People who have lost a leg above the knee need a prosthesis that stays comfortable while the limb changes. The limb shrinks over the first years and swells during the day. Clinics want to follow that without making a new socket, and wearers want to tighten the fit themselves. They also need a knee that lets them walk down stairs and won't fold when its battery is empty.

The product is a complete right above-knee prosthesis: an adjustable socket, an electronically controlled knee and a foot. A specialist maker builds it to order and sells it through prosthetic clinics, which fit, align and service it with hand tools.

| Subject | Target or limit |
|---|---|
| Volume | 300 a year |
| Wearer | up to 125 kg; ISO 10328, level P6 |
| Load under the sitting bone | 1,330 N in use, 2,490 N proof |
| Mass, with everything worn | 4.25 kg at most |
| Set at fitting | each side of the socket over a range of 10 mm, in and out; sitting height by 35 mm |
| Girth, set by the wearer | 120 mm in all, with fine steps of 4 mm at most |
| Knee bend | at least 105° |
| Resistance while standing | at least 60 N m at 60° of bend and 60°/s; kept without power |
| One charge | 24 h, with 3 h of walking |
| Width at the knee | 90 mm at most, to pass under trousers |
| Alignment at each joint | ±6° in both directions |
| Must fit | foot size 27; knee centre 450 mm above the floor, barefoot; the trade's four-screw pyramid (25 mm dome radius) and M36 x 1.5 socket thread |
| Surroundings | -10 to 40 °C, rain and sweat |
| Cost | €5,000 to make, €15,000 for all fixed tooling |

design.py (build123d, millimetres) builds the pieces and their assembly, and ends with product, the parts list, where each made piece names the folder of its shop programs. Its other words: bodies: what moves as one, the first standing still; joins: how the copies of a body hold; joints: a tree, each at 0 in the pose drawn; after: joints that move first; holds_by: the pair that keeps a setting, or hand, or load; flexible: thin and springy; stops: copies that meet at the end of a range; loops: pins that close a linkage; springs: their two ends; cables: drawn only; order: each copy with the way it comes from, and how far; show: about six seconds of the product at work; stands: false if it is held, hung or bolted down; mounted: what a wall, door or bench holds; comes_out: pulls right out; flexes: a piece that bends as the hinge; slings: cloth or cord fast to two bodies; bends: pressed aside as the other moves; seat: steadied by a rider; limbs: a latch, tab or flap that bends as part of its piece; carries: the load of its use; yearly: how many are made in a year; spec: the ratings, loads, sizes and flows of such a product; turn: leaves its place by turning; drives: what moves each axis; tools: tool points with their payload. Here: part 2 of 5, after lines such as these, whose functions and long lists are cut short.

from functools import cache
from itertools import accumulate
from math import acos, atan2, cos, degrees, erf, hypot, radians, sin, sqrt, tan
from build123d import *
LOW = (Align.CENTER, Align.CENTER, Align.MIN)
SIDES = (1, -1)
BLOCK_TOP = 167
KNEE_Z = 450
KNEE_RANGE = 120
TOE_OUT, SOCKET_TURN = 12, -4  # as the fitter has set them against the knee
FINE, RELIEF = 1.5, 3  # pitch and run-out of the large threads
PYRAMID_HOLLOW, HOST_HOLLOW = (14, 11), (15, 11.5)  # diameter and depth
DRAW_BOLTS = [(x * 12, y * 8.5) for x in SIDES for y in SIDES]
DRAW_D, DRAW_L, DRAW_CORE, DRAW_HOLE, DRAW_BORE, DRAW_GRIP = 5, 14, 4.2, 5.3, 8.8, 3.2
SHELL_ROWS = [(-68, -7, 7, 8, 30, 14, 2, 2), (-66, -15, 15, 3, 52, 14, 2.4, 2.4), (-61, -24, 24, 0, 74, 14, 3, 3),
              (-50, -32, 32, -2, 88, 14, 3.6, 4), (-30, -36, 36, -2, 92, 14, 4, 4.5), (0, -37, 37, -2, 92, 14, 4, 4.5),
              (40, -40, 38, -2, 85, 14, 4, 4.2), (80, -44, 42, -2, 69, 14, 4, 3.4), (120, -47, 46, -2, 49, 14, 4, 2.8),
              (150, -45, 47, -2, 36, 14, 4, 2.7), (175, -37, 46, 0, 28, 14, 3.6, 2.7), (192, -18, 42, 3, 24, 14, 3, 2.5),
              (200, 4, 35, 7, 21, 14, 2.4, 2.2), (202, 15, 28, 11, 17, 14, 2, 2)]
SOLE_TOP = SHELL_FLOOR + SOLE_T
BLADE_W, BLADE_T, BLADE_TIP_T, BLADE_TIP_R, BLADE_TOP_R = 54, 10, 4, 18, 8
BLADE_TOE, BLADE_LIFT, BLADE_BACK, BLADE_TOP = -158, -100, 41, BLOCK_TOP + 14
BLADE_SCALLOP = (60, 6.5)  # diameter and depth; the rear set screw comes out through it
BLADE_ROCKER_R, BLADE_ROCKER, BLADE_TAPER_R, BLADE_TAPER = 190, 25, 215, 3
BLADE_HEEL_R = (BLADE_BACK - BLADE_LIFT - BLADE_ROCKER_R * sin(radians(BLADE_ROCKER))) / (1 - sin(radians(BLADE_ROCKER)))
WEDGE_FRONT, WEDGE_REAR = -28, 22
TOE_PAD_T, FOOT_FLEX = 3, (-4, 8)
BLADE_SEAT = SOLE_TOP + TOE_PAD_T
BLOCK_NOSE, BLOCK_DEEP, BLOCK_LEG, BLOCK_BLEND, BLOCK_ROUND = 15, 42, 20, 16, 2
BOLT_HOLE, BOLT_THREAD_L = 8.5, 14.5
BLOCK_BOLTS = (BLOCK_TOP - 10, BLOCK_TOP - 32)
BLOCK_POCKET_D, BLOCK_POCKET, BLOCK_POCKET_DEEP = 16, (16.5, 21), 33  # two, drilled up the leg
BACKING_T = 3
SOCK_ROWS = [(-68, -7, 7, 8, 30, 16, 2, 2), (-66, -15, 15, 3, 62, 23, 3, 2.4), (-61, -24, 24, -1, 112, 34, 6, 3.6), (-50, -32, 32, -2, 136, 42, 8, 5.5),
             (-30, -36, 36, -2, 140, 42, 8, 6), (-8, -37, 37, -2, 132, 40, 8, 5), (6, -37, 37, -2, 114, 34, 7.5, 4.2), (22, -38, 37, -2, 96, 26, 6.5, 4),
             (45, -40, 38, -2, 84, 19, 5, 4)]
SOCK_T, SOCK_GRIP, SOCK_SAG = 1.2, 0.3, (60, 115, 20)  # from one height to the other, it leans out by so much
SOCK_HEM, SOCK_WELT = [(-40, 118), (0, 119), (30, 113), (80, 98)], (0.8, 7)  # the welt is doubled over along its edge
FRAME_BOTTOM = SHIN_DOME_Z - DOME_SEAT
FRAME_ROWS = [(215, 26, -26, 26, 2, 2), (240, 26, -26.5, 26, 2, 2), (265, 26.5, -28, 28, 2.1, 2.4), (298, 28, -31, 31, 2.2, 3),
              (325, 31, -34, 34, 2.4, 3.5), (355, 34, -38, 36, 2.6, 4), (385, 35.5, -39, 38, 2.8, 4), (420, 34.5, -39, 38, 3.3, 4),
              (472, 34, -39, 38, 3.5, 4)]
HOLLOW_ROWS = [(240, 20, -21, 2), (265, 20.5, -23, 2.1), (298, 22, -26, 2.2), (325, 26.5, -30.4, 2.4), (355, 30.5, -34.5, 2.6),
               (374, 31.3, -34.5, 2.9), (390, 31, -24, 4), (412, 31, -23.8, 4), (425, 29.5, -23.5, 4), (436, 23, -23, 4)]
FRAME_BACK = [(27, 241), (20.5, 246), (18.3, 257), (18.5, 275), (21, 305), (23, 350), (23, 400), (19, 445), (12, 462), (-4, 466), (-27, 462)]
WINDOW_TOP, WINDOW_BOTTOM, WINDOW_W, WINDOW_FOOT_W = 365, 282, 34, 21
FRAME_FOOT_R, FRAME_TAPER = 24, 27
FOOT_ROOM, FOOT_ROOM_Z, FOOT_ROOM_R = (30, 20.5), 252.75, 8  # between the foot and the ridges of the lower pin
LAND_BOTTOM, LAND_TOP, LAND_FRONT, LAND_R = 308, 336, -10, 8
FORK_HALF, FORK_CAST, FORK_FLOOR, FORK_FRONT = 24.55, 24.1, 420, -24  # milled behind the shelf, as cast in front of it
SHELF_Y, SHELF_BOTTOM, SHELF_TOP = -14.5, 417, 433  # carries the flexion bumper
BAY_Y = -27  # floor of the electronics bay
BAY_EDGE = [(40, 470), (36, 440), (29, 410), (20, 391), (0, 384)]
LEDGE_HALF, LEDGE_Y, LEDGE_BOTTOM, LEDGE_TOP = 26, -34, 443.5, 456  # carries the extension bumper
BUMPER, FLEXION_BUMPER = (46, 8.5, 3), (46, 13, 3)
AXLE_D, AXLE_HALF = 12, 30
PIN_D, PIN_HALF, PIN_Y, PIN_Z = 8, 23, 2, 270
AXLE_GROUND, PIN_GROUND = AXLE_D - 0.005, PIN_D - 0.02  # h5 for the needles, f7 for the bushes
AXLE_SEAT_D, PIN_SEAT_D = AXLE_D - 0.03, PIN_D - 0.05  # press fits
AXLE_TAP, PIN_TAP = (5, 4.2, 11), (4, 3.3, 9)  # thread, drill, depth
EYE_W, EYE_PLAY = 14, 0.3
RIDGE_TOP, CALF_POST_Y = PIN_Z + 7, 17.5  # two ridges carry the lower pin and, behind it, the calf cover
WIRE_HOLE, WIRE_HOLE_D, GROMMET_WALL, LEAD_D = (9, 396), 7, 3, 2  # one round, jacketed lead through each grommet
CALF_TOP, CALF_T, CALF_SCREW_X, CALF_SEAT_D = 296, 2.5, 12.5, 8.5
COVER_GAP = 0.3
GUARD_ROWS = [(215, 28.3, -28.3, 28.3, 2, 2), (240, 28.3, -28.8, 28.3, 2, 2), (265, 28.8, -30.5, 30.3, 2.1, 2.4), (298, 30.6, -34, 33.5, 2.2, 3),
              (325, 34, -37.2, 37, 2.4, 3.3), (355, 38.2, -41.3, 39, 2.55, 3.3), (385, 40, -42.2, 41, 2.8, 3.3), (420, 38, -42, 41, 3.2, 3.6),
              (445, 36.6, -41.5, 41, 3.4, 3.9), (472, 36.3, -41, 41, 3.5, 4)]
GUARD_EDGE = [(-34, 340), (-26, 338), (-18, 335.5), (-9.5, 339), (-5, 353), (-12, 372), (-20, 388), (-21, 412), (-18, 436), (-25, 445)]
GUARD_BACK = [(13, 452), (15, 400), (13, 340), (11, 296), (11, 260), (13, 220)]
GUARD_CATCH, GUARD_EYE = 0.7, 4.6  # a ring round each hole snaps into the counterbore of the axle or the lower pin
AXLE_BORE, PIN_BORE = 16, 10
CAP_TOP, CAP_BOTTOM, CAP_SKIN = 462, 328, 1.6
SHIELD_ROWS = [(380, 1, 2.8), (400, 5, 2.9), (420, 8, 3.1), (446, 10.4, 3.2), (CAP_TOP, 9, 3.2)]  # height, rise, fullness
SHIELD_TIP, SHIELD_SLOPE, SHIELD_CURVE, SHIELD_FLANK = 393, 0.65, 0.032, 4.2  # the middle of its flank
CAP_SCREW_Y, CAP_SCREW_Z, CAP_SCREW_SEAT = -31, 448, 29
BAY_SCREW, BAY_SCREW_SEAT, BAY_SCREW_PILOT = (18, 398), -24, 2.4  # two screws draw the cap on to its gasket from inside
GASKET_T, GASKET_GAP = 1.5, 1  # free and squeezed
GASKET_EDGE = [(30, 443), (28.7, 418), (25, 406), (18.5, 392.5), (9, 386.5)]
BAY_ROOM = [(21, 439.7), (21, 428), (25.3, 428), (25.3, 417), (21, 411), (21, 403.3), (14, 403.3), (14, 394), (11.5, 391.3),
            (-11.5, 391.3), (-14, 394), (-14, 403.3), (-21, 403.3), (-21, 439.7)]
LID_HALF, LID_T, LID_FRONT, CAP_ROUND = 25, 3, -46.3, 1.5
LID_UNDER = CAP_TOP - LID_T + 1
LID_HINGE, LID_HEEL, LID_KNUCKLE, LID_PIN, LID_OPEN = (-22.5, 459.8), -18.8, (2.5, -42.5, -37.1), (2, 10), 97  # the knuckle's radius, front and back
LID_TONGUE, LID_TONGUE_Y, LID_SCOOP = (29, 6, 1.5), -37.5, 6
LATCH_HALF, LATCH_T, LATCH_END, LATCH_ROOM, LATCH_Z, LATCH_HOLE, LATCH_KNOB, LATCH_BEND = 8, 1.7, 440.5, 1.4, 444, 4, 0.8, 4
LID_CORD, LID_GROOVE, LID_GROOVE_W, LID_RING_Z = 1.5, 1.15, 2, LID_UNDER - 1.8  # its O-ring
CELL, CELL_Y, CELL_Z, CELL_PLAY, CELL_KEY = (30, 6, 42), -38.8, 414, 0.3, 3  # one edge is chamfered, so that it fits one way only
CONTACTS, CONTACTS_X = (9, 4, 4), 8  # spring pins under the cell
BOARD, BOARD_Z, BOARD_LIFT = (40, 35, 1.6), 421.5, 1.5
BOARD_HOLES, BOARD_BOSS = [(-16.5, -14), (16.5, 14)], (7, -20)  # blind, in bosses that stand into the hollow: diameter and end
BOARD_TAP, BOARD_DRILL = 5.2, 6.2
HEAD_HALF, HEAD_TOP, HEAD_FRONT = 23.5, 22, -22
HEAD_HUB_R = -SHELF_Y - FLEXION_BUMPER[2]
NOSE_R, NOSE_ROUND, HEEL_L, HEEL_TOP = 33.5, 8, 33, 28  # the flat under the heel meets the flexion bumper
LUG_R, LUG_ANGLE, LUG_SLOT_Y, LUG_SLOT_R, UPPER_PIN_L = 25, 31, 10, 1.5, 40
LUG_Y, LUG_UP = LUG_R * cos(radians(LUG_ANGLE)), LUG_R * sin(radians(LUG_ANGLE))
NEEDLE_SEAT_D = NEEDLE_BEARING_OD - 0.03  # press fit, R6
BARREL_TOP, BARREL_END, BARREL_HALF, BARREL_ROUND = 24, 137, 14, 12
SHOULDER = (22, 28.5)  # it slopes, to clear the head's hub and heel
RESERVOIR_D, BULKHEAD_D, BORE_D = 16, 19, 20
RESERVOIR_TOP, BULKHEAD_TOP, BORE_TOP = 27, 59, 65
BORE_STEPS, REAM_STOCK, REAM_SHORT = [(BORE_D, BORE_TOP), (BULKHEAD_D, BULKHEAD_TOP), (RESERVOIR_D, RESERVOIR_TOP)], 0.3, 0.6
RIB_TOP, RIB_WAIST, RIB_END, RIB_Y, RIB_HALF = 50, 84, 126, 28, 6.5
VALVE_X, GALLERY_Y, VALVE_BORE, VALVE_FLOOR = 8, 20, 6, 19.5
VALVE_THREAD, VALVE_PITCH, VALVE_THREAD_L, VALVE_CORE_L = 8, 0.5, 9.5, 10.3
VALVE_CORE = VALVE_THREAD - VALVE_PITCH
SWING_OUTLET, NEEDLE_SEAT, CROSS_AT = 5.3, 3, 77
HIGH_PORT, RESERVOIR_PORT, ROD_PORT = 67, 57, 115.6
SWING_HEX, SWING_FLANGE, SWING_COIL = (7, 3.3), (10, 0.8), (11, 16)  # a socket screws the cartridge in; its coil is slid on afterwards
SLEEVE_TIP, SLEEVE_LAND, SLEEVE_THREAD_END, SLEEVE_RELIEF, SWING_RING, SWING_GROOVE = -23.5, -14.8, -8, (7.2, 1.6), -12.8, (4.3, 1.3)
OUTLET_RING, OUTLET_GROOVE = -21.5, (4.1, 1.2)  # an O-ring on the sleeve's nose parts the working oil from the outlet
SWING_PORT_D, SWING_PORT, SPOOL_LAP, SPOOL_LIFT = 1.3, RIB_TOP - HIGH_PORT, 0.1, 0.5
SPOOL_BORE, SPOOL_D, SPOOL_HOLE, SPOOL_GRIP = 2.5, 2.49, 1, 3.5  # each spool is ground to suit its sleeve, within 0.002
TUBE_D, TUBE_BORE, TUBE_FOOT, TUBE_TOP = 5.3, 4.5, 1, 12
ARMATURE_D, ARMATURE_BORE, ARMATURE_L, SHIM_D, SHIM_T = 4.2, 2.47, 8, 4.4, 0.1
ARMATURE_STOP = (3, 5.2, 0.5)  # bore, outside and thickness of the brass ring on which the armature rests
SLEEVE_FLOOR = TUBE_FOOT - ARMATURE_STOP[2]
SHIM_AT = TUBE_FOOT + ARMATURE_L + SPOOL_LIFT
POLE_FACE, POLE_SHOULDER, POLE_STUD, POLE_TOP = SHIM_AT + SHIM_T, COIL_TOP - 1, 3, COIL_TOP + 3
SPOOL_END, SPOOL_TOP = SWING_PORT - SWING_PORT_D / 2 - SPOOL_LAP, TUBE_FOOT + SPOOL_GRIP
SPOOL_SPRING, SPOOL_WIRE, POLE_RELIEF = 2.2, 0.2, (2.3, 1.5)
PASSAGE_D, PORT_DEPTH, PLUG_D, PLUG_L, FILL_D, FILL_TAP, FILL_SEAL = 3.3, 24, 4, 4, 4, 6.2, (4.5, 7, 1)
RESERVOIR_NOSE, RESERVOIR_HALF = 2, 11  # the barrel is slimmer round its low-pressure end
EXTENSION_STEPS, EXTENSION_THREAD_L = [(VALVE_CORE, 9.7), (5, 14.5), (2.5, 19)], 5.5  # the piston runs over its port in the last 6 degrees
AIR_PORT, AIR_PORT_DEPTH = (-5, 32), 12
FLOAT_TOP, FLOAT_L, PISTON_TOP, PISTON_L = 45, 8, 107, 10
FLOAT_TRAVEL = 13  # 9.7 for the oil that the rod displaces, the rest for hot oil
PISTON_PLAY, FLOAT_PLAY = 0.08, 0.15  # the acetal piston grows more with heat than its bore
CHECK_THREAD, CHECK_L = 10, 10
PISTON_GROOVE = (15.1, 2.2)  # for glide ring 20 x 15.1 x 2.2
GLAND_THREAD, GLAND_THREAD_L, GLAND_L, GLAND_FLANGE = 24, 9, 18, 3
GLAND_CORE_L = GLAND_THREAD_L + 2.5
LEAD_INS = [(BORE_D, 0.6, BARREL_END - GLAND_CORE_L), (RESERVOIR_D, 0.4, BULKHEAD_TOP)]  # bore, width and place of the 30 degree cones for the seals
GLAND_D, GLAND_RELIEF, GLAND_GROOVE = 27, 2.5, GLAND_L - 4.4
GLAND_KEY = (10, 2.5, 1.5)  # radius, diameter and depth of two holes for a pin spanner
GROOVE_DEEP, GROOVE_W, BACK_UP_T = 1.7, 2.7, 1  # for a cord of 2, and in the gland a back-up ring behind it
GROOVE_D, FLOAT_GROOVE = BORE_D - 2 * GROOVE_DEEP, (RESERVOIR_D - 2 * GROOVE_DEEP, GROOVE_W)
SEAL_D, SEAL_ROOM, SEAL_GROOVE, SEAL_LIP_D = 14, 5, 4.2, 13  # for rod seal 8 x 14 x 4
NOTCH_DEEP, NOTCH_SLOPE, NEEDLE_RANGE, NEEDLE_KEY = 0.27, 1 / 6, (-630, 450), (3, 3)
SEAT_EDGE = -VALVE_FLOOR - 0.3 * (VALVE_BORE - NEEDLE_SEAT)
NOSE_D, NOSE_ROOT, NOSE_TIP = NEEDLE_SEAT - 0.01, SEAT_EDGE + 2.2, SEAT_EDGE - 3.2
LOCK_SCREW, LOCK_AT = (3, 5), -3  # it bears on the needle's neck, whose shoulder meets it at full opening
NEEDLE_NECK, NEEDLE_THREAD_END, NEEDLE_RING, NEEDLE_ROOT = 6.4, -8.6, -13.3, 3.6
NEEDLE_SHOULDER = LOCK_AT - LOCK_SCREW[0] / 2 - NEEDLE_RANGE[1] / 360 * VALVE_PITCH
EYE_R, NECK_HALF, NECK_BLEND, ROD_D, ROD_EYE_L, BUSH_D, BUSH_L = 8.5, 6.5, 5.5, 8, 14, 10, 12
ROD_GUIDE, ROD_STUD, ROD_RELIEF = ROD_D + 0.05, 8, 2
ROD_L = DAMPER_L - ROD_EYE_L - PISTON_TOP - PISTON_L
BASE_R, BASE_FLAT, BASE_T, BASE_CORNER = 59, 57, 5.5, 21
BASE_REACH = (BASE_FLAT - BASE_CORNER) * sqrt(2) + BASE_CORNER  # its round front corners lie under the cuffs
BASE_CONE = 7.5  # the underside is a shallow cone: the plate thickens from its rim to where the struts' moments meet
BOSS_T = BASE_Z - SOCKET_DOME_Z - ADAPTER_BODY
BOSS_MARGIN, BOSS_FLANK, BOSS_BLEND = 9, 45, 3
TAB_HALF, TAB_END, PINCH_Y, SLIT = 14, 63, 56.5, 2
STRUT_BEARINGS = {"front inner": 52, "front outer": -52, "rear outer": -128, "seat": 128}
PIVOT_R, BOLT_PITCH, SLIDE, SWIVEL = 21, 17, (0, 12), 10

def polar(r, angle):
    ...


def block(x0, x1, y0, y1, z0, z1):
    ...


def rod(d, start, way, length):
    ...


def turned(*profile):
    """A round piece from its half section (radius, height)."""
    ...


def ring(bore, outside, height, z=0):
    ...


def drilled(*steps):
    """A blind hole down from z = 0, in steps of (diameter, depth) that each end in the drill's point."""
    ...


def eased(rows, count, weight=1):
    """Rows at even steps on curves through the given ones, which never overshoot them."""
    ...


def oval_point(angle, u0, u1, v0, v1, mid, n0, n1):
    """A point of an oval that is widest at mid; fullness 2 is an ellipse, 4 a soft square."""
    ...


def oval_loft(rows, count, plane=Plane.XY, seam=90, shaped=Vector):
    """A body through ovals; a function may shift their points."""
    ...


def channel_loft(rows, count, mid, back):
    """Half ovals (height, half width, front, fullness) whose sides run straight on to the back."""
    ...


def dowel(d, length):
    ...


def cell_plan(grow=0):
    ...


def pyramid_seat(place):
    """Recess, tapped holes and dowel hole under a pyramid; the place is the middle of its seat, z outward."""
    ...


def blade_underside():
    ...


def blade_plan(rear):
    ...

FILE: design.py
def make_foot_blade():
    under = blade_underside()
    bend, front = (under[-1] @ 1).Y, BLADE_BACK - BLADE_T
    with BuildPart() as blade:
        with BuildSketch(Plane.YZ):
            with BuildLine():
                add(under)
                Polyline((BLADE_BACK, bend), (BLADE_BACK, BLADE_TOP), (front, BLADE_TOP), (front, bend))
                heel = JernArc((front, bend), (0, -1), BLADE_HEEL_R - BLADE_T, BLADE_ROCKER - 90)
                rocker = JernArc(heel @ 1, heel % 1, BLADE_TAPER_R, BLADE_TAPER - BLADE_ROCKER)
                Polyline(rocker @ 1, (BLADE_TOE, BLADE_SEAT + BLADE_TIP_T), (BLADE_TOE, BLADE_SEAT))
            make_face()
        extrude(amount=BLADE_W / 2, both=True)
        extrude(blade_plan(BLADE_BACK + 1), BLADE_TOP + 1, mode=Mode.INTERSECT)
        fillet(blade.edges().filter_by(Axis.Y).group_by(Axis.Z)[-1], BLADE_TOP_R)
        fillet(blade.edges().filter_by(Axis.X).group_by(Axis.Z)[-1], 2)
        add(rod(BLADE_SCALLOP[0], (0, BLADE_BACK, BLADE_TOP + BLADE_SCALLOP[0] / 2 - BLADE_SCALLOP[1]), (0, -1, 0), BLADE_T), mode=Mode.SUBTRACT)
        add([rod(BOLT_HOLE, (0, BLADE_BACK, z), (0, -1, 0), BLADE_T) for z in BLOCK_BOLTS], mode=Mode.SUBTRACT)
    return blade.part


def make_toe_pad():
    with BuildPart() as pad:
        extrude(blade_plan(BLADE_LIFT), TOE_PAD_T)
    return pad.part


def make_heel_wedge():
    # Microcellular polyurethane, 0.5 g/cm3, squeezed 20 to 38% at heel strike.
    under = blade_underside()
    top = under[-1] @ 1
    with BuildPart() as wedge:
        with BuildSketch(Plane.YZ):
            with BuildLine():
                add(under[1:])
                Polyline(top, (top.X, SOLE_TOP), (BLADE_LIFT, SOLE_TOP), (BLADE_LIFT, BLADE_SEAT))
            make_face()
            Polygon((WEDGE_FRONT, 0), (WEDGE_REAR + 24, 0), (WEDGE_REAR - 14, 70), (WEDGE_FRONT, 70), align=None, mode=Mode.INTERSECT)
        extrude(amount=BLADE_W / 2, both=True)
    return wedge.part


BLOCK_SEAT = Pos(0, 0, BLOCK_TOP) * Rot(0, 0, TOE_OUT)  # the pyramid stands square to the knee, and the toes point outward


def make_foot_block():
    r, back = BLADE_W / 2, BLADE_BACK - BLADE_T
    with BuildPart() as piece:
        with BuildSketch(Plane.XY.offset(BLOCK_TOP)):
            Circle(r)
            Rectangle(BLADE_W, back, align=(Align.CENTER, Align.MIN))
        extrude(amount=-BLOCK_DEEP)
        fillet(piece.edges().group_by(Axis.Z)[-1].sort_by(Axis.Y)[:-1], BLOCK_ROUND)
        with BuildSketch(Plane.YZ) as side:
            with Locations((back - BLOCK_LEG, BLOCK_TOP - BLOCK_NOSE)):
                Rectangle(BLADE_W, BLOCK_DEEP, align=Align.MAX)
            fillet(side.vertices().group_by(Axis.X)[-1].sort_by(Axis.Y)[-1], BLOCK_BLEND)
        extrude(amount=r, both=True, mode=Mode.SUBTRACT)
        for hole in pyramid_seat(BLOCK_SEAT):
            add(hole, mode=Mode.SUBTRACT)
        add([BLOCK_SEAT * rod(d, (x, y, 0), (0, 0, -1), BLOCK_DEEP) for d, (x, y) in ((HOST_HOLLOW[0], (0, 0)), *((DRAW_CORE, at) for at in DRAW_BOLTS if at[1] < 0))], mode=Mode.SUBTRACT)
        for side in SIDES:
            add(Pos(side * BLOCK_POCKET[0], BLOCK_POCKET[1], BLOCK_TOP - BLOCK_DEEP) * Rot(180, 0, 0) * drilled((BLOCK_POCKET_D, BLOCK_POCKET_DEEP)), mode=Mode.SUBTRACT)
        for z in BLOCK_BOLTS:
            add([rod(8, (0, back, z), (0, -1, 0), BOLT_THREAD_L), rod(6.8, (0, back, z), (0, -1, 0), BOLT_THREAD_L + 2)], mode=Mode.SUBTRACT)
    return piece.part


def make_backing_plate():
    with BuildPart() as plate:
        with BuildSketch():
            RectangleRounded(40, BLOCK_BOLTS[0] - BLOCK_BOLTS[1] + 24, 8)
            with GridLocations(0, BLOCK_BOLTS[0] - BLOCK_BOLTS[1], 1, 2):
                Circle(4.5, mode=Mode.SUBTRACT)
        extrude(amount=BACKING_T)
    return plate.part


def make_foot_sock():
    def sagged(at):
        low, high, reach = SOCK_SAG
        return at - Vector(reach * (max(at.Z - low, 0) / (high - low)) ** 1.5 * (0.6 - at.X / 100), 0, 0)

    def foot(grow):
        rows = [*SOCK_ROWS, *(row for row in SHELL_ROWS if row[0] > SOCK_ROWS[-1][0])]
        middle, half = (rows[0][0] + rows[-1][0]) / 2, (rows[-1][0] - rows[0][0]) / 2
        rows = [(at + (grow + SOCK_GRIP) * ((at - middle) / half) ** 9, x0 - grow, x1 + grow, sole - grow, top + 1.4 * grow, *rest) for at, x0, x1, sole, top, *rest in rows]
        return oval_loft(rows, 32, Plane.XZ, -90, sagged)

    def above_hem(lower):
        with BuildSketch(Plane.YZ) as side:
            with BuildLine():
                hem = Spline(*SOCK_HEM)
                Polyline(hem @ 1, (SOCK_HEM[-1][0], 200), (SOCK_HEM[0][0], 200), hem @ 0)
            make_face()
        return Pos(0, 0, -lower) * side.sketch
    with BuildPart() as sock:
        add(foot(SOCK_T - SOCK_GRIP + SOCK_WELT[0]))
        extrude(above_hem(SOCK_WELT[1]), 120, both=True, mode=Mode.INTERSECT)
        add(foot(SOCK_T - SOCK_GRIP))
        extrude(above_hem(0), 120, both=True, mode=Mode.SUBTRACT)
        split(bisect_by=Plane.XY)
        with BuildPart(mode=Mode.SUBTRACT):
            add(foot(-SOCK_GRIP))
            split(bisect_by=Plane.XY.offset(SOCK_T))
    return sock.part


# ================================================================ knee frame and covers
@cache
def frame_skin(grow=0):
    return oval_loft([(z, -half - grow, half + grow, front - grow, rear + grow, 0, n0, n1) for z, half, front, rear, n0, n1 in FRAME_ROWS], 14)


def shin_window(grow=0):
    with BuildPart() as window:
        with BuildSketch(Plane.XZ.offset(15)) as outline:
            top, foot = WINDOW_W / 2 + grow, WINDOW_FOOT_W / 2 + grow
            Polygon((-foot, WINDOW_BOTTOM - grow), (foot, WINDOW_BOTTOM - grow), (top, WINDOW_TOP), (-top, WINDOW_TOP), align=None)
            fillet(outline.vertices().group_by(Axis.Y)[0], foot - 1)
            fillet(outline.vertices().group_by(Axis.Y)[-1], 5)
        extrude(amount=45)
    return window.part


def bay(inset, y0, y1):
    """The shield-shaped recess under the knee cap, between two depths."""
    edge = [(x - inset, z + inset * (x < 25)) for x, z in BAY_EDGE[:-1]]
    with BuildPart() as recess:
        with BuildSketch(Plane.XZ.offset(-y0)):
            with BuildLine():
                shield = Spline(*edge, (0, BAY_EDGE[-1][1] + inset), *((-x, z) for x, z in edge[::-1]))
                Line(shield @ 1, shield @ 0)
            make_face()
        extrude(amount=y0 - y1)
    return recess.part


BOARD_PLACE = Pos(0, BAY_Y - BOARD_LIFT, BOARD_Z) * Rot(90, 0, 0)


def frame_side():
    """The frame as seen from the side, before it is rounded."""
    with BuildPart() as side:
        with BuildSketch(Plane.YZ):
            with BuildLine():
                back = Spline(*FRAME_BACK)
                Polyline(back @ 1, (-60, FRAME_BACK[-1][1]), (-60, FRAME_BOTTOM), (FRAME_BACK[0][0], FRAME_BOTTOM), back @ 0)
            make_face()
        extrude(amount=45, both=True)
    return side.part


def foot_taper(grow=0):
    return turned((FRAME_FOOT_R + grow, FRAME_BOTTOM), (40 + grow, FRAME_BOTTOM), (40 + grow, FRAME_BOTTOM + (40 - FRAME_FOOT_R) / tan(radians(FRAME_TAPER))))


@cache
def frame_outside():
    with BuildPart() as frame:
        add(frame_skin())
        add(frame_side(), mode=Mode.INTERSECT)
        add(foot_taper(), mode=Mode.SUBTRACT)
        add(bay(0, BAY_Y, -60), mode=Mode.SUBTRACT)
        add(block(-LEDGE_HALF, LEDGE_HALF, LEDGE_Y, BAY_Y, LEDGE_BOTTOM, LEDGE_TOP))
        add([rod(6, (x, BAY_Y, BOARD_Z + z), (0, -1, 0), BOARD_LIFT) for x, z in BOARD_HOLES])
        add(block(-FORK_CAST, FORK_CAST, -60, 60, LEDGE_TOP, 480), mode=Mode.SUBTRACT)
        add(shin_window(), mode=Mode.SUBTRACT)
    return frame.part


@cache
def frame_hollow():
    slot, (boss, boss_end) = EYE_W / 2 + EYE_PLAY, BOARD_BOSS
    with BuildPart() as hollow:
        add(channel_loft(HOLLOW_ROWS, 25, 0, 50))
        with BuildSketch(Plane.XZ) as rear:
            land = LAND_TOP - LAND_R - 2
            flare = [(slot, FOOT_ROOM_Z), (slot, RIDGE_TOP), (FOOT_ROOM[0] / 2 + 2, RIDGE_TOP), (FORK_CAST, LAND_BOTTOM), (FORK_CAST, land), (40, land + 30), (40, KNEE_Z)]
            Polygon(*flare, *((-x, z) for x, z in flare[::-1]), align=None)
            fillet([v for v in rear.vertices() if abs(v.X) > slot + 1 and v.Y < RIDGE_TOP + 1], FOOT_ROOM_R)
            with Locations((0, FOOT_ROOM_Z)):
                RectangleRounded(*FOOT_ROOM, FOOT_ROOM_R)
        extrude(amount=60, both=True, mode=Mode.INTERSECT)
        add(block(-FORK_CAST, FORK_CAST, FORK_FRONT, 50, FORK_FLOOR, LEDGE_TOP + 2))
        add(block(-40, 40, -30, SHELF_Y, SHELF_BOTTOM, SHELF_TOP), mode=Mode.SUBTRACT)
        add([rod(boss, (x, boss_end, BOARD_Z + z), (0, -1, 0), 8) for x, z in BOARD_HOLES], mode=Mode.SUBTRACT)
    return hollow.part


FRAME_SEAT = Pos(0, 0, FRAME_BOTTOM) * Rot(180, 0, 0)

def make_knee_frame():
    # Cast in A356-T6: it is solution-treated and aged before it is machined.
    with BuildPart() as frame:
        add(frame_outside())
        add(frame_hollow(), mode=Mode.SUBTRACT)
        add(block(-FORK_HALF, FORK_HALF, SHELF_Y, 50, SHELF_BOTTOM, 480), mode=Mode.SUBTRACT)
        with BuildSketch(Plane.XZ.offset(-LAND_FRONT)), Locations((0, (LAND_BOTTOM + LAND_TOP) / 2)):
            RectangleRounded(2 * FORK_HALF, LAND_TOP - LAND_BOTTOM, LAND_R)
        extrude(amount=-50, mode=Mode.SUBTRACT)
        for hole in pyramid_seat(FRAME_SEAT):
            add(hole, mode=Mode.SUBTRACT)
        add(rod(HOST_HOLLOW[0], (0, 0, FRAME_BOTTOM), (0, 0, 1), HOST_HOLLOW[1]), mode=Mode.SUBTRACT)
        add([rod(AXLE_SEAT_D, (-45, 0, KNEE_Z), (1, 0, 0), 90), rod(PIN_SEAT_D, (-45, PIN_Y, PIN_Z), (1, 0, 0), 90)], mode=Mode.SUBTRACT)
        for side in SIDES:
            add([rod(AXLE_BORE, (side * AXLE_HALF, 0, KNEE_Z), (side, 0, 0), 10), rod(PIN_BORE, (side * PIN_HALF, PIN_Y, PIN_Z), (side, 0, 0), 10)], mode=Mode.SUBTRACT)
            add(rod(3, (side * LEDGE_HALF, CAP_SCREW_Y, CAP_SCREW_Z), (-side, 0, 0), 7), mode=Mode.SUBTRACT)
            add(rod(2.5, (side * LEDGE_HALF, CAP_SCREW_Y, CAP_SCREW_Z), (-side, 0, 0), 9), mode=Mode.SUBTRACT)
        for step in (drilled((2.05, BOARD_DRILL)), rod(2.5, (0, 0, 0), (0, 0, -1), BOARD_TAP)):
            add([BOARD_PLACE * Pos(x, y) * step for x, y in BOARD_HOLES], mode=Mode.SUBTRACT)
        add([rod(WIRE_HOLE_D, (side * WIRE_HOLE[0], BAY_Y, WIRE_HOLE[1]), (0, 1, 0), 8) for side in SIDES], mode=Mode.SUBTRACT)
        for d, y in ((3.2, BAY_Y), (6, BAY_SCREW_SEAT)):
            add([rod(d, (side * BAY_SCREW[0], y, BAY_SCREW[1]), (0, 1, 0), 8) for side in SIDES], mode=Mode.SUBTRACT)
        for d, depth in ((3, 6), (2.5, 7.5)):
            add([rod(d, (side * CALF_SCREW_X, CALF_POST_Y, PIN_Z), (0, -1, 0), depth) for side in SIDES], mode=Mode.SUBTRACT)
        add([rod(CALF_SEAT_D, (side * CALF_SCREW_X, CALF_POST_Y, PIN_Z), (0, 1, 0), 5) for side in SIDES], mode=Mode.SUBTRACT)
    return frame.part


def half_width(z):
    return next(row[1] for row in eased(FRAME_ROWS, 258, 0) if row[0] >= z)


def make_shin_guard():
    top = FRAME_BACK[-1][1]
    with BuildPart() as guard:
        add(oval_loft([(z, -half, half, front, rear, 0, n0, n1) for z, half, front, rear, n0, n1 in GUARD_ROWS], 18))
        with BuildSketch(Plane.YZ):
            with BuildLine():
                edge, back = Spline(*GUARD_EDGE), Spline(*GUARD_BACK)
                crown = Polyline(edge @ 1, (GUARD_EDGE[-1][0], top), (3, top))
                TangentArc(crown @ 1, back @ 0, tangent=(1, 0))
                Polyline(back @ 1, (-50, GUARD_BACK[-1][1]), (-50, GUARD_EDGE[0][1]), edge @ 0)
            make_face()
        extrude(amount=45, both=True, mode=Mode.INTERSECT)
        split(bisect_by=Plane.XY.offset(FRAME_BOTTOM + 0.5))
        add(foot_taper(CAP_SKIN), mode=Mode.SUBTRACT)
        add(frame_skin(COVER_GAP) - foot_taper(COVER_GAP), mode=Mode.SUBTRACT)
        add(shin_window(0.5), mode=Mode.SUBTRACT)
        for y, z, bore in ((0, KNEE_Z, AXLE_BORE), (PIN_Y, PIN_Z, PIN_BORE)):
            add([rod(bore - 0.4, (side * (half_width(z) - GUARD_CATCH), y, z), (side, 0, 0), GUARD_CATCH + 1) for side in SIDES])
            add(rod(bore - GUARD_EYE * bore / AXLE_BORE, (-45, y, z), (1, 0, 0), 90), mode=Mode.SUBTRACT)
    return guard.part


def make_calf_cover():
    with BuildPart() as cover:
        add(frame_skin())
        add(frame_skin(-CALF_T), mode=Mode.SUBTRACT)
        add(block(-45, 45, 0, 45, FRAME_BACK[0][1] - 10, CALF_TOP), mode=Mode.INTERSECT)
        add(Pos(0, 0.3, 0.3) * frame_side(), mode=Mode.SUBTRACT)
        for side in SIDES:
            at = (side * CALF_SCREW_X, CALF_POST_Y, PIN_Z)
            add([rod(8, at, (0, 1, 0), 6), Pos(0, 5, 0) * rod(9.5, at, (0, 1, 0), 14) & frame_skin(-0.4)])
            add([rod(3.4, at, (0, 1, 0), 3), Pos(0, 3, 0) * rod(6.5, at, (0, 1, 0), 20)], mode=Mode.SUBTRACT)
    return cover.part


def lid_outline(grow):
    with BuildSketch(Plane.XY.offset(LID_UNDER)) as outline:
        with BuildLine():
            back, corner, half = LEDGE_Y - 0.3, LID_FRONT + 3.5 - grow, LID_HALF + grow
            Polyline((-half, corner), (-half, back), (half, back), (half, corner))
            ThreePointArc((half, corner), (0, LID_FRONT - 0.5 - grow), (-half, corner))
        make_face()
        with Locations((LID_HEEL - 5 * grow, 0)):  # its heel swings back as it opens
            Rectangle(20, 120, align=(Align.MAX, Align.CENTER), mode=Mode.SUBTRACT)
    return outline.sketch


def lid_knuckle(grow=0):
    (x, z), (r, front, back) = LID_HINGE, LID_KNUCKLE
    return [rod(2 * (r + grow), (x, front - grow, z), (0, 1, 0), back - front + 2 * grow), block(x, LID_HEEL + 0.5, front - grow, back + grow, LID_UNDER, z + r + 3 * grow)]


def well_mouth(z, inset=0):
    """The round-ended mouth of the cell's well, which the lid's plug seals."""
    with BuildSketch(Plane.XY.offset(z)) as mouth, Locations((0, CELL_Y)):
        SlotCenterToCenter(CELL[0], CELL[1] + 2 * (CELL_PLAY - inset))
    return mouth.sketch


def gasket_outline(grow=0):
    with BuildSketch() as outline:
        Polygon(*GASKET_EDGE[::-1], *((-x, z) for x, z in GASKET_EDGE), align=None)
        if grow:
            offset(amount=grow, kind=Kind.INTERSECTION)
    return outline.sketch


def bay_room():
    with BuildSketch() as room:
        Polygon(*BAY_ROOM[::-1], align=None)
    return room.sketch


BAY_FLOOR = Plane.XZ.offset(-BAY_Y)


def make_cap_gasket():
    with BuildPart() as gasket:
        with BuildSketch():
            add(gasket_outline())
            add(bay_room(), mode=Mode.SUBTRACT)
            with Locations(*((side * BAY_SCREW[0], BAY_SCREW[1]) for side in SIDES)):
                Circle(1.6, mode=Mode.SUBTRACT)
        extrude(amount=GASKET_T)
    return gasket.part


def cap_outside():
    frame, shield = eased(FRAME_ROWS, 258, 0), eased(SHIELD_ROWS, 83, 0)

    def section(z):
        _, half, front, _, flat, _ = next(row for row in frame if row[0] >= z)
        _, rise, full = next(row for row in shield if row[0] >= z - 0.01)
        half, front, points = half + CAP_SKIN, front - CAP_SKIN, []
        for k in range(49):
            skin, crown = (Vector(*oval_point(180 + 3.75 * k, -half, half, nose, 0, 0, n, n), z) for nose, n in ((front, flat), (front - rise, full)))
            edge = SHIELD_TIP + SHIELD_SLOPE * (hypot(skin.X, 4) - 4) + SHIELD_CURVE * skin.X**2
            inside = (z - edge) / hypot(1, SHIELD_SLOPE + 2 * SHIELD_CURVE * abs(skin.X))
            points.append(skin + (crown - skin) * (1 + erf(inside / SHIELD_FLANK)) / 2)
        return Wire([Edge.make_spline(points, parameters=list(range(49))), Edge.make_line(points[-1], points[0])])
    return Solid.make_loft([section(z) for z in (*range(CAP_BOTTOM, SHIELD_ROWS[0][0], 6), *range(SHIELD_ROWS[0][0] + 1, CAP_TOP + 1, 3))])


def make_knee_cap():
    # The sintered shell is varnished inside and out to close its pores.
    w, _, h = CELL
    with BuildPart() as cap:
        add(cap_outside())
        fillet(cap.edges().group_by(Axis.Z)[-1].sort_by(SortBy.LENGTH)[-1], CAP_ROUND)
        with BuildSketch(Plane.YZ) as side:
            with BuildLine():
                edge = Spline(*GUARD_EDGE)
                Polyline(edge @ 1, (GUARD_EDGE[-1][0], 480), (-70, 480), (-70, GUARD_EDGE[0][1]), edge @ 0)
            make_face()
            offset(amount=-COVER_GAP)
        extrude(amount=45, both=True, mode=Mode.INTERSECT)
        add(frame_skin(COVER_GAP) - bay(COVER_GAP, BAY_Y, -60), mode=Mode.SUBTRACT)
        add(shin_window(0.5), mode=Mode.SUBTRACT)
        # Rooms for the ledge, the head's nose, the gasket, the board, the leads, the cell and the lid
        add(block(-LEDGE_HALF - 0.2, LEDGE_HALF + 0.2, LEDGE_Y - 0.3, 0, LEDGE_BOTTOM - 0.3, 470), mode=Mode.SUBTRACT)
        extrude(BAY_FLOOR * gasket_outline(0.4), GASKET_GAP, mode=Mode.SUBTRACT)
        extrude(BAY_FLOOR * bay_room(), BAY_Y - LEDGE_Y + 0.3, mode=Mode.SUBTRACT)
        extrude(Pos(0, CELL_Y, CELL_Z) * cell_plan(CELL_PLAY), h, mode=Mode.SUBTRACT)
        extrude(well_mouth(CELL_Z + h), 10, mode=Mode.SUBTRACT)  # a nail gets at the cell's pull tab in its ends
        add(block(CONTACTS_X - CONTACTS[0] / 2 - 0.2, w / 2 + 1, CELL_Y - CONTACTS[1] / 2 - 0.2, CELL_Y + CONTACTS[1] / 2 + 0.2, CELL_Z - CONTACTS[2], CELL_Z + 0.1), mode=Mode.SUBTRACT)
        add([block(w / 2 - 2, w / 2 + 4.5, CELL_Y + 0.5, LEDGE_Y, CELL_Z - CONTACTS[2], CELL_Z + 0.1),
             block(w / 2 + 1.5, w / 2 + 7.5, CELL_Y + 2, LEDGE_Y, CELL_Z, BOARD_Z + 4)], mode=Mode.SUBTRACT)
        extrude(lid_outline(0.2), LID_T, mode=Mode.SUBTRACT)
        (x, z), (r, front, back), play = LID_HINGE, LID_KNUCKLE, 0.3
        for room in (*lid_knuckle(play), block(x - r - play, x, front - play, back + play, z, 470), rod(LID_PIN[0] + 0.1, (x, LEDGE_Y, z), (0, -1, 0), LID_PIN[1] + 0.6),
                     rod(2 * LID_SCOOP, (LID_HALF, LID_TONGUE_Y, CAP_TOP + LID_SCOOP / 2), (1, 0, 0), 20),
                     block(-LATCH_HALF - play, x + hypot(LATCH_HALF - x, z - LATCH_END) + play, LID_FRONT - play / 2, LID_FRONT + LATCH_T + LATCH_ROOM, LATCH_END - play, 470),
                     rod(LATCH_HOLE, (0, LID_FRONT, LATCH_Z), (0, -1, 0), 20)):
            add(room, mode=Mode.SUBTRACT)
        add(rod(3.2, (-45, CAP_SCREW_Y, CAP_SCREW_Z), (1, 0, 0), 90), mode=Mode.SUBTRACT)
        for side in SIDES:
            add(rod(6.2, (side * CAP_SCREW_SEAT, CAP_SCREW_Y, CAP_SCREW_Z), (side, 0, 0), 10), mode=Mode.SUBTRACT)
            add(rod(BAY_SCREW_PILOT, (side * BAY_SCREW[0], BAY_Y, BAY_SCREW[1]), (0, -1, 0), 8), mode=Mode.SUBTRACT)
    return cap.part


def make_battery_lid():
    plug, play, (reach, width, thick), top, knob = CELL_Z + CELL[2] + 0.2, 0.15, LID_TONGUE, LID_UNDER + LID_T, LATCH_HOLE / 2 + 0.1
    with BuildPart() as lid:
        extrude(lid_outline(0), LID_T)
        chamfer(lid.edges().group_by(Axis.Z)[-1], 0.6)
        extrude(well_mouth(plug, LID_GROOVE), LID_UNDER - plug)
        extrude(well_mouth(plug, 3 * play), LID_RING_Z - LID_GROOVE_W / 2 - plug)  # it swings in past the well's end
        extrude(well_mouth(LID_RING_Z + LID_GROOVE_W / 2, play), LID_UNDER - LID_RING_Z - LID_GROOVE_W / 2)
        with BuildSketch(Plane.XY.offset(top)), Locations((LID_HALF, LID_TONGUE_Y)):
            RectangleRounded(2 * (reach - LID_HALF), width, 2)
        extrude(amount=-thick)
        add(block(-LATCH_HALF, LATCH_HALF, LID_FRONT, LID_FRONT + LATCH_T, LATCH_END, CAP_TOP))
        add(Pos(0, LID_FRONT, LATCH_Z) * Rot(90, 0, 0) * turned((0, 0), (knob, 0), (knob - LATCH_KNOB, LATCH_KNOB), (0, LATCH_KNOB)))
        for part in lid_knuckle():
            add(part)
        add(rod(LID_PIN[0] + 0.25, (LID_HINGE[0], LEDGE_Y, LID_HINGE[1]), (0, -1, 0), 15), mode=Mode.SUBTRACT)
    return lid.part


def make_lid_ring():
    path = well_mouth(LID_RING_Z, LID_GROOVE / 2).face().outer_wire()
    with BuildPart() as cord:
        with BuildSketch(Plane(path @ 0, z_dir=path % 0)):
            Circle(LID_CORD / 2)
        sweep(path=path)
    return cord.part


def bumper(length, width, thickness):
    # Polyurethane, 95 Shore A.
    with BuildPart() as pad:
        with BuildSketch():
            RectangleRounded(length, width, 2)
        extrude(amount=thickness)
    return pad.part


def make_bumper():
    return bumper(*BUMPER)


def make_flexion_bumper():
    return bumper(*FLEXION_BUMPER)


def make_knee_board():
    with BuildPart() as board:
        with BuildSketch():
            Rectangle(*BOARD[:2])
            with Locations(*BOARD_HOLES):
                Circle(1.35, mode=Mode.SUBTRACT)
        extrude(amount=BOARD[2])
    return board.part


def tapped_pin(d, half, thread, drill, depth):
    """A ground pin, tapped at both ends."""
    r, point = d / 2, drill / 2 * tan(radians(31))
    end = [(r, half - 0.6), (r - 0.6, half), (thread / 2, half), (thread / 2, half - depth), (drill / 2, half - depth),
           (drill / 2, half - depth - 2), (0, half - depth - 2 - point)]
    return turned(*end, *((x, -z) for x, z in end[::-1]))


def make_knee_axle():
    return tapped_pin(AXLE_GROUND, AXLE_HALF, *AXLE_TAP)


def make_lower_pin():
    return tapped_pin(PIN_GROUND, PIN_HALF, *PIN_TAP)


def make_upper_pin():
    return dowel(PIN_GROUND, UPPER_PIN_L)


# ================================================================ knee head and damper
NOSE_UNDER = LEDGE_TOP + BUMPER[2] - KNEE_Z


def head_blank():
    flat = KNEE_RANGE - 180  # the way that the heel's flat faces
    chin = 180 + degrees(acos(HEAD_HUB_R / -HEAD_FRONT))
    with BuildPart() as head:
        with BuildSketch(Plane.YZ) as side:
            with BuildLine():
                hub = CenterArc((0, 0), HEAD_HUB_R, chin, 360 + flat - chin)
                heel = hub @ 1 + Vector(*polar(HEEL_L, flat + 90))
                Polyline(hub @ 1, heel, (HEEL_TOP, HEAD_TOP), (-NOSE_R - 1, HEAD_TOP), (-NOSE_R - 1, NOSE_UNDER), (HEAD_FRONT, NOSE_UNDER), (HEAD_FRONT, 0), hub @ 0)
            make_face()
            fillet(side.vertices().sort_by_distance((HEAD_FRONT, NOSE_UNDER))[0], 3)
            fillet(side.vertices().sort_by_distance((HEEL_TOP, HEAD_TOP))[0], 5)
        extrude(amount=HEAD_HALF, both=True)
    return head.part


def make_knee_head():
    slot = EYE_W / 2 + EYE_PLAY
    with BuildPart() as head:
        add(head_blank())
        with BuildSketch(Plane.XZ):  # the nose is turned about the pyramid's axis
            Polygon((NOSE_R, 0), (50, 0), (50, HEAD_TOP), (NOSE_R, HEAD_TOP), align=None)
            with Locations((NOSE_R - NOSE_ROUND, HEAD_TOP - NOSE_ROUND)):
                Rectangle(NOSE_ROUND, NOSE_ROUND, align=Align.MIN)
                Circle(NOSE_ROUND, mode=Mode.SUBTRACT)
        revolve(axis=Axis.Z, revolution_arc=-180, mode=Mode.SUBTRACT)
        with BuildSketch(Plane.XY.offset(-20)), Locations((0, LUG_SLOT_Y + 20)):
            RectangleRounded(2 * slot, 40, LUG_SLOT_R)
        extrude(amount=50, mode=Mode.SUBTRACT)
        add([rod(NEEDLE_SEAT_D, (-30, 0, 0), (1, 0, 0), 60), rod(PIN_SEAT_D, (-30, LUG_Y, LUG_UP), (1, 0, 0), 60)], mode=Mode.SUBTRACT)
        for hole in pyramid_seat(Pos(0, 0, HEAD_TOP)):
            add(hole, mode=Mode.SUBTRACT)
        add(rod(HOST_HOLLOW[0], (0, 0, HEAD_TOP), (0, 0, -1), HOST_HOLLOW[1]), mode=Mode.SUBTRACT)
    return head.part


def damper_side():
    neck, shoulder = SHOULDER
    with BuildSketch(Plane.YZ) as side:
        Polygon((-NECK_HALF, 0), (-NECK_HALF, -neck), (-BARREL_HALF, -shoulder), (-BARREL_HALF, -BARREL_END), (BARREL_HALF, -BARREL_END),
                (BARREL_HALF, -RIB_END), (RIB_Y, -RIB_END), (RIB_Y, -RIB_TOP), (BARREL_HALF, -RIB_TOP), (BARREL_HALF, -shoulder),
                (NECK_HALF, -neck), (NECK_HALF, 0), align=None)
        Circle(EYE_R)
        fillet([*(v for v in side.vertices() if abs(abs(v.X) - NECK_HALF) < 0.01), side.vertices().sort_by_distance((BARREL_HALF, -RIB_END))[0]], NECK_BLEND)
    return side.sketch.face()


def rear_port(x, down):
    return Pos(x, RIB_Y, -down) * Rot(-90, 0, 0)


def plug_places():
    """The mouths of the drilled passages, z outward, each with the steps of its hole; a ball expander shuts each for good."""
    reach = (RIB_END - RIB_TOP) / 2 + 1  # the gallery is drilled from both ends
    passages = [*((rear_port(side * VALVE_X, HIGH_PORT), PORT_DEPTH) for side in SIDES),
                (Pos(0, GALLERY_Y, -RIB_TOP), reach), (Pos(0, GALLERY_Y, -RIB_END) * Rot(180, 0, 0), reach),
                (Pos(-BARREL_HALF, GALLERY_Y, -CROSS_AT) * Rot(0, -90, 0), BARREL_HALF + VALVE_X)]
    return [(place, [(PLUG_D, PLUG_L), (PASSAGE_D, depth)]) for place, depth in passages]


LOCK_PORT, FILL_PORT = rear_port(-VALVE_X, RIB_TOP - LOCK_AT), rear_port(0, RESERVOIR_PORT)
FILL_STEPS = [(PASSAGE_D, 12), (RESERVOIR_NOSE, 21)]


def rib_waist():
    with BuildSketch(Plane.YZ) as waist:
        with Locations((BARREL_HALF + 20, -RIB_WAIST - 40)):
            RectangleRounded(40, 80, NECK_BLEND)
    return waist.sketch.face()


def make_damper_body():
    # Bending the knee drives the oil above the piston through the stance needle, or the opened swing valve, into the cross passage.
    # The gallery leads it on to the rod's side and the reservoir; above 240 bar the bulkhead's valve relieves it.
    # In extension the rod side's oil is throttled by the extension valve, and returns by the bulkhead's check valve.
    # The ports are drilled before the bore is reamed, so that no burr stands in the way of a seal.
    with BuildPart() as body:
        extrude(damper_side(), BARREL_HALF, both=True)
        for half, end in ((EYE_W / 2, BARREL_TOP), (RESERVOIR_HALF, RIB_TOP)):
            add([block(s * half, s * 20, -20, 20, -end, 20) for s in SIDES], mode=Mode.SUBTRACT)
        for side in SIDES:
            extrude(Pos(side * RIB_HALF, 0, 0) * rib_waist(), BARREL_HALF, dir=(side, 0, 0), mode=Mode.SUBTRACT)
        with BuildSketch(Plane.XY.offset(20)), Locations((0, 30 - BARREL_HALF)):
            RectangleRounded(2 * BARREL_HALF, 60, BARREL_ROUND)
        extrude(amount=-BARREL_END - 20, mode=Mode.INTERSECT)
        add(rod(BUSH_D, (-20, 0, 0), (1, 0, 0), 40), mode=Mode.SUBTRACT)
        steps = [step for d, top in BORE_STEPS for step in ((d - REAM_STOCK, BARREL_END - top), (d, BARREL_END - top - REAM_SHORT))]
        for d, depth in (*steps, (GLAND_THREAD - FINE, GLAND_CORE_L), (GLAND_THREAD, GLAND_THREAD_L)):
            add(rod(d, (0, 0, -BARREL_END), (0, 0, 1), depth), mode=Mode.SUBTRACT)
        for d, width, down in LEAD_INS:
            add(turned((0, -down), (d / 2 + width, -down), (d / 2 - 1, (width + 1) / tan(radians(30)) - down), (0, (width + 1) / tan(radians(30)) - down)), mode=Mode.SUBTRACT)
        for side, outlet in zip(SIDES, (SWING_OUTLET, NEEDLE_SEAT)):
            cavity = drilled((VALVE_CORE, VALVE_CORE_L), (VALVE_BORE, VALVE_FLOOR), (outlet, CROSS_AT + 0.5 - RIB_TOP))
            add(Pos(side * VALVE_X, GALLERY_Y, -RIB_TOP) * cavity, mode=Mode.SUBTRACT)
            add(rod(VALVE_THREAD, (side * VALVE_X, GALLERY_Y, -RIB_TOP), (0, 0, -1), VALVE_THREAD_L), mode=Mode.SUBTRACT)
        for place, hole in plug_places():
            add([place * drilled(*hole), place * rod(PLUG_D, (0, 0, 0), (0, 0, 1), 1)], mode=Mode.SUBTRACT)
        threads = [(FILL_PORT, FILL_STEPS, FILL_D, FILL_TAP), (rear_port(0, ROD_PORT), EXTENSION_STEPS, VALVE_THREAD, EXTENSION_THREAD_L),
                   (LOCK_PORT, [(2.5, RIB_Y - GALLERY_Y)], LOCK_SCREW[0], RIB_Y - GALLERY_Y)]
        for place, hole, d, tap in threads:
            add([place * drilled(*hole), place * rod(d, (0, 0, 1), (0, 0, -1), tap + 1)], mode=Mode.SUBTRACT)
        add([rod(d, (AIR_PORT[0], BARREL_HALF, -AIR_PORT[1]), (0, -1, 0), depth) for d, depth in ((5, AIR_PORT_DEPTH - 5), (4.2, AIR_PORT_DEPTH))], mode=Mode.SUBTRACT)
    return body.part


def make_bulkhead():
    r, length = BULKHEAD_D / 2 + 0.025, BORE_TOP - BULKHEAD_TOP  # pressed in; the working pressure holds it on its shoulder
    return turned((CHECK_THREAD / 2, 0), (r - 0.3, 0), (r, 0.3), (r, length - 1), (r - 0.45, length), (CHECK_THREAD / 2, length))


def piston_side(d, length, groove_d, groove_w):
    r, root, edge = d / 2, groove_d / 2, (length - groove_w) / 2
    return [(r - 0.5, 0), (r, 0.5), (r, edge), (root, edge), (root, edge + groove_w), (r, edge + groove_w), (r, length - 0.5), (r - 0.5, length)]


def make_piston():
    return turned((3, 0), *piston_side(BORE_D - PISTON_PLAY, PISTON_L, *PISTON_GROOVE), (3, PISTON_L))


def make_piston_seal():
    return ring(PISTON_GROOVE[0] - 0.6, BORE_D, PISTON_GROOVE[1] - 0.3, 0.15 - PISTON_GROOVE[1] / 2)  # its O-ring is squeezed by 0.3


def make_floating_piston():
    nose = FLOAT_L + FLOAT_TOP - RESERVOIR_TOP - FLOAT_TRAVEL  # meets the bore's end before the O-ring reaches the air port
    return turned((0, 0), *piston_side(RESERVOIR_D - FLOAT_PLAY, FLOAT_L, *FLOAT_GROOVE), (3, FLOAT_L), (3, nose - 0.5), (2.5, nose), (0, nose))


def make_piston_rod():
    r = ROD_D / 2 - 0.01
    stud = [(r - 0.4, 0), (2.35, 0), (2.35, -ROD_RELIEF), (3, -ROD_RELIEF), (3, 0.7 - ROD_STUD), (2.3, -ROD_STUD), (0, -ROD_STUD)]
    return turned(*stud[::-1], (r, 0.4), (r, ROD_L - 0.4), *((x, ROD_L - z) for x, z in stud))


def make_rod_eye():
    with BuildPart() as eye:
        with BuildSketch(Plane.YZ) as side:
            Circle(EYE_R)
            Rectangle(2 * NECK_HALF, ROD_EYE_L, align=(Align.CENTER, Align.MIN))
            fillet(side.vertices().filter_by_position(Axis.Y, 1, EYE_R), NECK_BLEND)
            Circle(BUSH_D / 2, mode=Mode.SUBTRACT)
        extrude(amount=EYE_W / 2, both=True)
        Cylinder(3, ROD_EYE_L, align=LOW, mode=Mode.SUBTRACT)
    return eye.part


def gland_blank():
    r, thread, bore, seal, rim = BORE_D / 2 - 0.04, GLAND_THREAD / 2, ROD_GUIDE / 2, SEAL_D / 2, GLAND_D / 2
    heel = GLAND_L - SEAL_ROOM
    return turned((seal, -GLAND_FLANGE), (rim - 0.5, -GLAND_FLANGE), (rim, 0.5 - GLAND_FLANGE), (rim, 0), (thread - 1, 0), (thread - 1, GLAND_RELIEF),
                  (thread, GLAND_RELIEF), (thread, GLAND_THREAD_L - 2.5), (thread - 1, GLAND_THREAD_L - 1.5), (r, GLAND_THREAD_L - 1.5), (r, GLAND_GROOVE - BACK_UP_T),
                  (GROOVE_D / 2, GLAND_GROOVE - BACK_UP_T), (GROOVE_D / 2, GLAND_GROOVE + GROOVE_W), (r, GLAND_GROOVE + GROOVE_W), (r, GLAND_L - 0.5),
                  (r - 0.5, GLAND_L), (SEAL_LIP_D / 2, GLAND_L), (SEAL_LIP_D / 2, heel + SEAL_GROOVE), (seal, heel + SEAL_GROOVE), (seal, heel), (bore, heel), (bore, 0), (seal, 0))


def make_gland():
    radius, d, depth = GLAND_KEY
    with BuildPart() as gland:
        add(gland_blank())
        with Locations(*((side * radius, 0, -GLAND_FLANGE) for side in SIDES)):
            add(drilled((d, depth)), rotation=(180, 0, 0), mode=Mode.SUBTRACT)
    return gland.part

def needle_blank():
    land, end, thread, neck = VALVE_BORE / 2 - 0.03, NEEDLE_THREAD_END, VALVE_THREAD / 2, NEEDLE_NECK / 2
    root, g0, g1 = NEEDLE_ROOT / 2, NEEDLE_RING - 1, NEEDLE_RING + 1
    nose = [(0, NOSE_TIP), (NOSE_D / 2 - 0.3, NOSE_TIP), (NOSE_D / 2, NOSE_TIP + 0.3), (NOSE_D / 2, NOSE_ROOT), (2, NOSE_ROOT + 0.5)]
    return turned(*nose, (2, g0 - 1.3), (land, g0 - 0.7), (land, g0), (root, g0), (root, g1), (land, g1),
                  (land, end), (thread - 0.3, end), (thread, end + 0.3), (thread, NEEDLE_SHOULDER), (neck, NEEDLE_SHOULDER), (neck, -0.3), (neck - 0.3, 0), (0, 0))


def notch_floor(z):
    return NEEDLE_SEAT / 2 - NOTCH_DEEP + (z - SEAT_EDGE) * NOTCH_SLOPE


def make_stance_needle():
    # It lies flush, and is set with a hexagon key.
    key, depth = NEEDLE_KEY
    with BuildPart() as needle:
        add(needle_blank())
        with BuildSketch():
            RegularPolygon(key / 2, 6, major_radius=False)
        extrude(amount=-depth, mode=Mode.SUBTRACT)
        add(drilled((key, depth + 0.5)), mode=Mode.SUBTRACT)
        with BuildSketch(Plane.XY.offset(NOSE_TIP)), Locations((notch_floor(NOSE_TIP) + NEEDLE_SEAT, 0)):
            RegularPolygon(NEEDLE_SEAT, 4)
        extrude(amount=NOSE_ROOT - NOSE_TIP, dir=(NOTCH_SLOPE, 0, 1), mode=Mode.SUBTRACT)
    return needle.part


def valve_sleeve_blank():
    nose, land, thread, (flange, face), (relief, run_out) = SWING_OUTLET / 2 - 0.01, VALVE_BORE / 2 - 0.015, VALVE_THREAD / 2, SWING_FLANGE, SLEEVE_RELIEF
    root, g0, g1, bore, top = SWING_GROOVE[0] / 2, SWING_RING - SWING_GROOVE[1] / 2, SWING_RING + SWING_GROOVE[1] / 2, SPOOL_BORE / 2, SWING_HEX[1]
    neck, n0, n1 = OUTLET_GROOVE[0] / 2, OUTLET_RING - OUTLET_GROOVE[1] / 2, OUTLET_RING + OUTLET_GROOVE[1] / 2
    return turned((bore, SLEEVE_TIP), (nose - 0.3, SLEEVE_TIP), (nose, SLEEVE_TIP + 0.5), (nose, n0), (neck, n0), (neck, n1), (nose, n1),
                  (nose, SLEEVE_LAND), (land, SLEEVE_LAND + 0.5), (land, g0), (root, g0), (root, g1), (land, g1),
                  (land, SLEEVE_THREAD_END), (thread - 0.3, SLEEVE_THREAD_END), (thread, SLEEVE_THREAD_END + 0.3),
                  (thread, -run_out), (relief / 2, -run_out), (relief / 2, 0), (flange / 2, 0), (flange / 2, top), (TUBE_D / 2 + 0.01, top),
                  (TUBE_D / 2 + 0.01, SLEEVE_FLOOR), (bore, SLEEVE_FLOOR))


def make_valve_sleeve():
    with BuildPart() as sleeve:
        add(valve_sleeve_blank())
        with BuildSketch(Plane.XY.offset(SWING_FLANGE[1])):
            Circle(SWING_FLANGE[0])
            RegularPolygon(SWING_HEX[0] / 2, 6, major_radius=False, mode=Mode.SUBTRACT)
        extrude(amount=SWING_HEX[1], mode=Mode.SUBTRACT)
        with PolarLocations(0, 4, 45):
            add(rod(SWING_PORT_D, (0, 0, SWING_PORT), (1, 0, 0), VALVE_BORE), mode=Mode.SUBTRACT)
    return sleeve.part


def make_valve_tube():
    # It is not magnetic, and is laser-welded to sleeve and pole.
    return ring(TUBE_BORE, TUBE_D, TUBE_TOP - TUBE_FOOT, TUBE_FOOT)


def make_valve_pole():
    plug, stud, root, neck = TUBE_BORE / 2 - 0.01, POLE_STUD / 2, POLE_RELIEF[0] / 2, POLE_SHOULDER + POLE_RELIEF[1]
    return turned((0, POLE_FACE), (plug - 0.2, POLE_FACE), (plug, POLE_FACE + 0.2), (plug, TUBE_TOP), (TUBE_D / 2, TUBE_TOP), (TUBE_D / 2, POLE_SHOULDER),
                  (root, POLE_SHOULDER), (root, neck), (stud, neck), (stud, POLE_TOP - 0.3), (stud - 0.3, POLE_TOP), (0, POLE_TOP))


def make_valve_shim():
    # The spring holds it against the pole. It is not magnetic, so the armature lets go when the current is cut.
    with BuildPart() as shim:
        Cylinder(SHIM_D / 2, SHIM_T, align=LOW)
    return shim.part


def make_armature_stop():
    # The tube holds it down in the sleeve. It is not magnetic, so the sleeve's floor doesn't hold the armature back when the coil pulls.
    return ring(*ARMATURE_STOP)


def make_valve_armature():
    # The spool guides it; the oil that it displaces passes between it and the tube.
    r, bore, top = ARMATURE_D / 2, ARMATURE_BORE / 2, TUBE_FOOT + ARMATURE_L
    return turned((bore, TUBE_FOOT), (r - 0.2, TUBE_FOOT), (r, TUBE_FOOT + 0.2), (r, top), (bore, top))


def make_valve_spool():
    # Its lower edge meters the oil, and stays sharp.
    r, bore = SPOOL_D / 2, SPOOL_HOLE / 2
    return turned((bore, SPOOL_END), (r, SPOOL_END), (r, SPOOL_TOP - 0.2), (r - 0.15, SPOOL_TOP), (bore, SPOOL_TOP))


def make_valve_spring():
    return ring(SPOOL_SPRING - 2 * SPOOL_WIRE, SPOOL_SPRING, SHIM_AT - SPOOL_TOP)


# ================================================================ socket base, brackets and struts
def radial(bearing):
    """Turns +x to a bearing round the socket."""
    return Rot(0, 0, bearing - 90)


def base_outline():
    with BuildSketch() as plan:
        with BuildLine():
            side = (BASE_FLAT, sqrt(BASE_R**2 - BASE_FLAT**2))
            front = FilletPolyline(side, (BASE_FLAT, -BASE_FLAT), (-BASE_FLAT, -BASE_FLAT), (-BASE_FLAT, side[1]), radius=BASE_CORNER)
            ThreePointArc(front @ 1, (0, BASE_R), side)
        make_face()
        fillet(plan.vertices().filter_by_position(Axis.Y, 1, BASE_FLAT / 2), BASE_CORNER)
        with Locations((0, TAB_END - 15)):
            RectangleRounded(2 * TAB_HALF, 30, 1)
        fillet([v for v in plan.vertices() if abs(abs(v.X) - TAB_HALF) < 0.01 and 0 < v.Y < BASE_R], 3.5)
    return plan.sketch


def base_slot(width):
    first, last = PIVOT_R + SLIDE[0] + 0.15, PIVOT_R + BOLT_PITCH + SLIDE[1] - 0.15
    with BuildSketch() as slots:
        for bearing in STRUT_BEARINGS.values():
            with Locations(radial(bearing)):
                SlotCenterPoint(((first + last) / 2, 0), (last, 0), width)
    return slots.sketch


def base_boss(grow=0):
    """The thick wedge round the two rear slots, before it is trimmed to the plate."""
    spread, margin = STRUT_BEARINGS["seat"] - 90, BOSS_MARGIN + grow
    with BuildSketch() as boss:
        arms = [Vector(*polar(100, a)) + Vector(*polar(margin, a + turn)) for a, turn in ((spread, -90), (180 - spread, 90))]
        Polygon((0, -margin / cos(radians(spread))), arms[0], (0, 100), arms[1], align=None)
        fillet(boss.vertices().sort_by(Axis.Y)[0], margin)
    return boss.sketch


def base_depth(r):
    return BASE_T + (BASE_R - r) * tan(radians(BASE_CONE))


@cache
def base_blank():
    rim = BASE_REACH + 3
    with BuildPart() as blank:
        with BuildSketch(Plane.XZ.rotated((0, 0, 90))):
            Polygon((0, 0), (0, -base_depth(0)), (rim, -base_depth(rim)), (rim, 0), align=None)
        revolve(axis=Axis.Z)
        extrude(Pos(0, 0, -BOSS_T) * base_boss(), BOSS_T - 2, taper=-BOSS_FLANK)
        add(rod(2 * rim - 2, (0, 0, 0), (0, 0, -1), BOSS_T), mode=Mode.INTERSECT)
        fillet([e for e in blank.edges() if -BOSS_T + 0.1 < e.center().Z < -BASE_T and (e @ 0).Z < -4 and (e @ 1).Z < -4
                and abs(e.center().Z + base_depth(hypot(e.center().X, e.center().Y))) < 0.01 and hypot(e.center().X, e.center().Y) < BASE_R], BOSS_BLEND)
        extrude(base_outline(), -BOSS_T, mode=Mode.INTERSECT)
    return blank.part
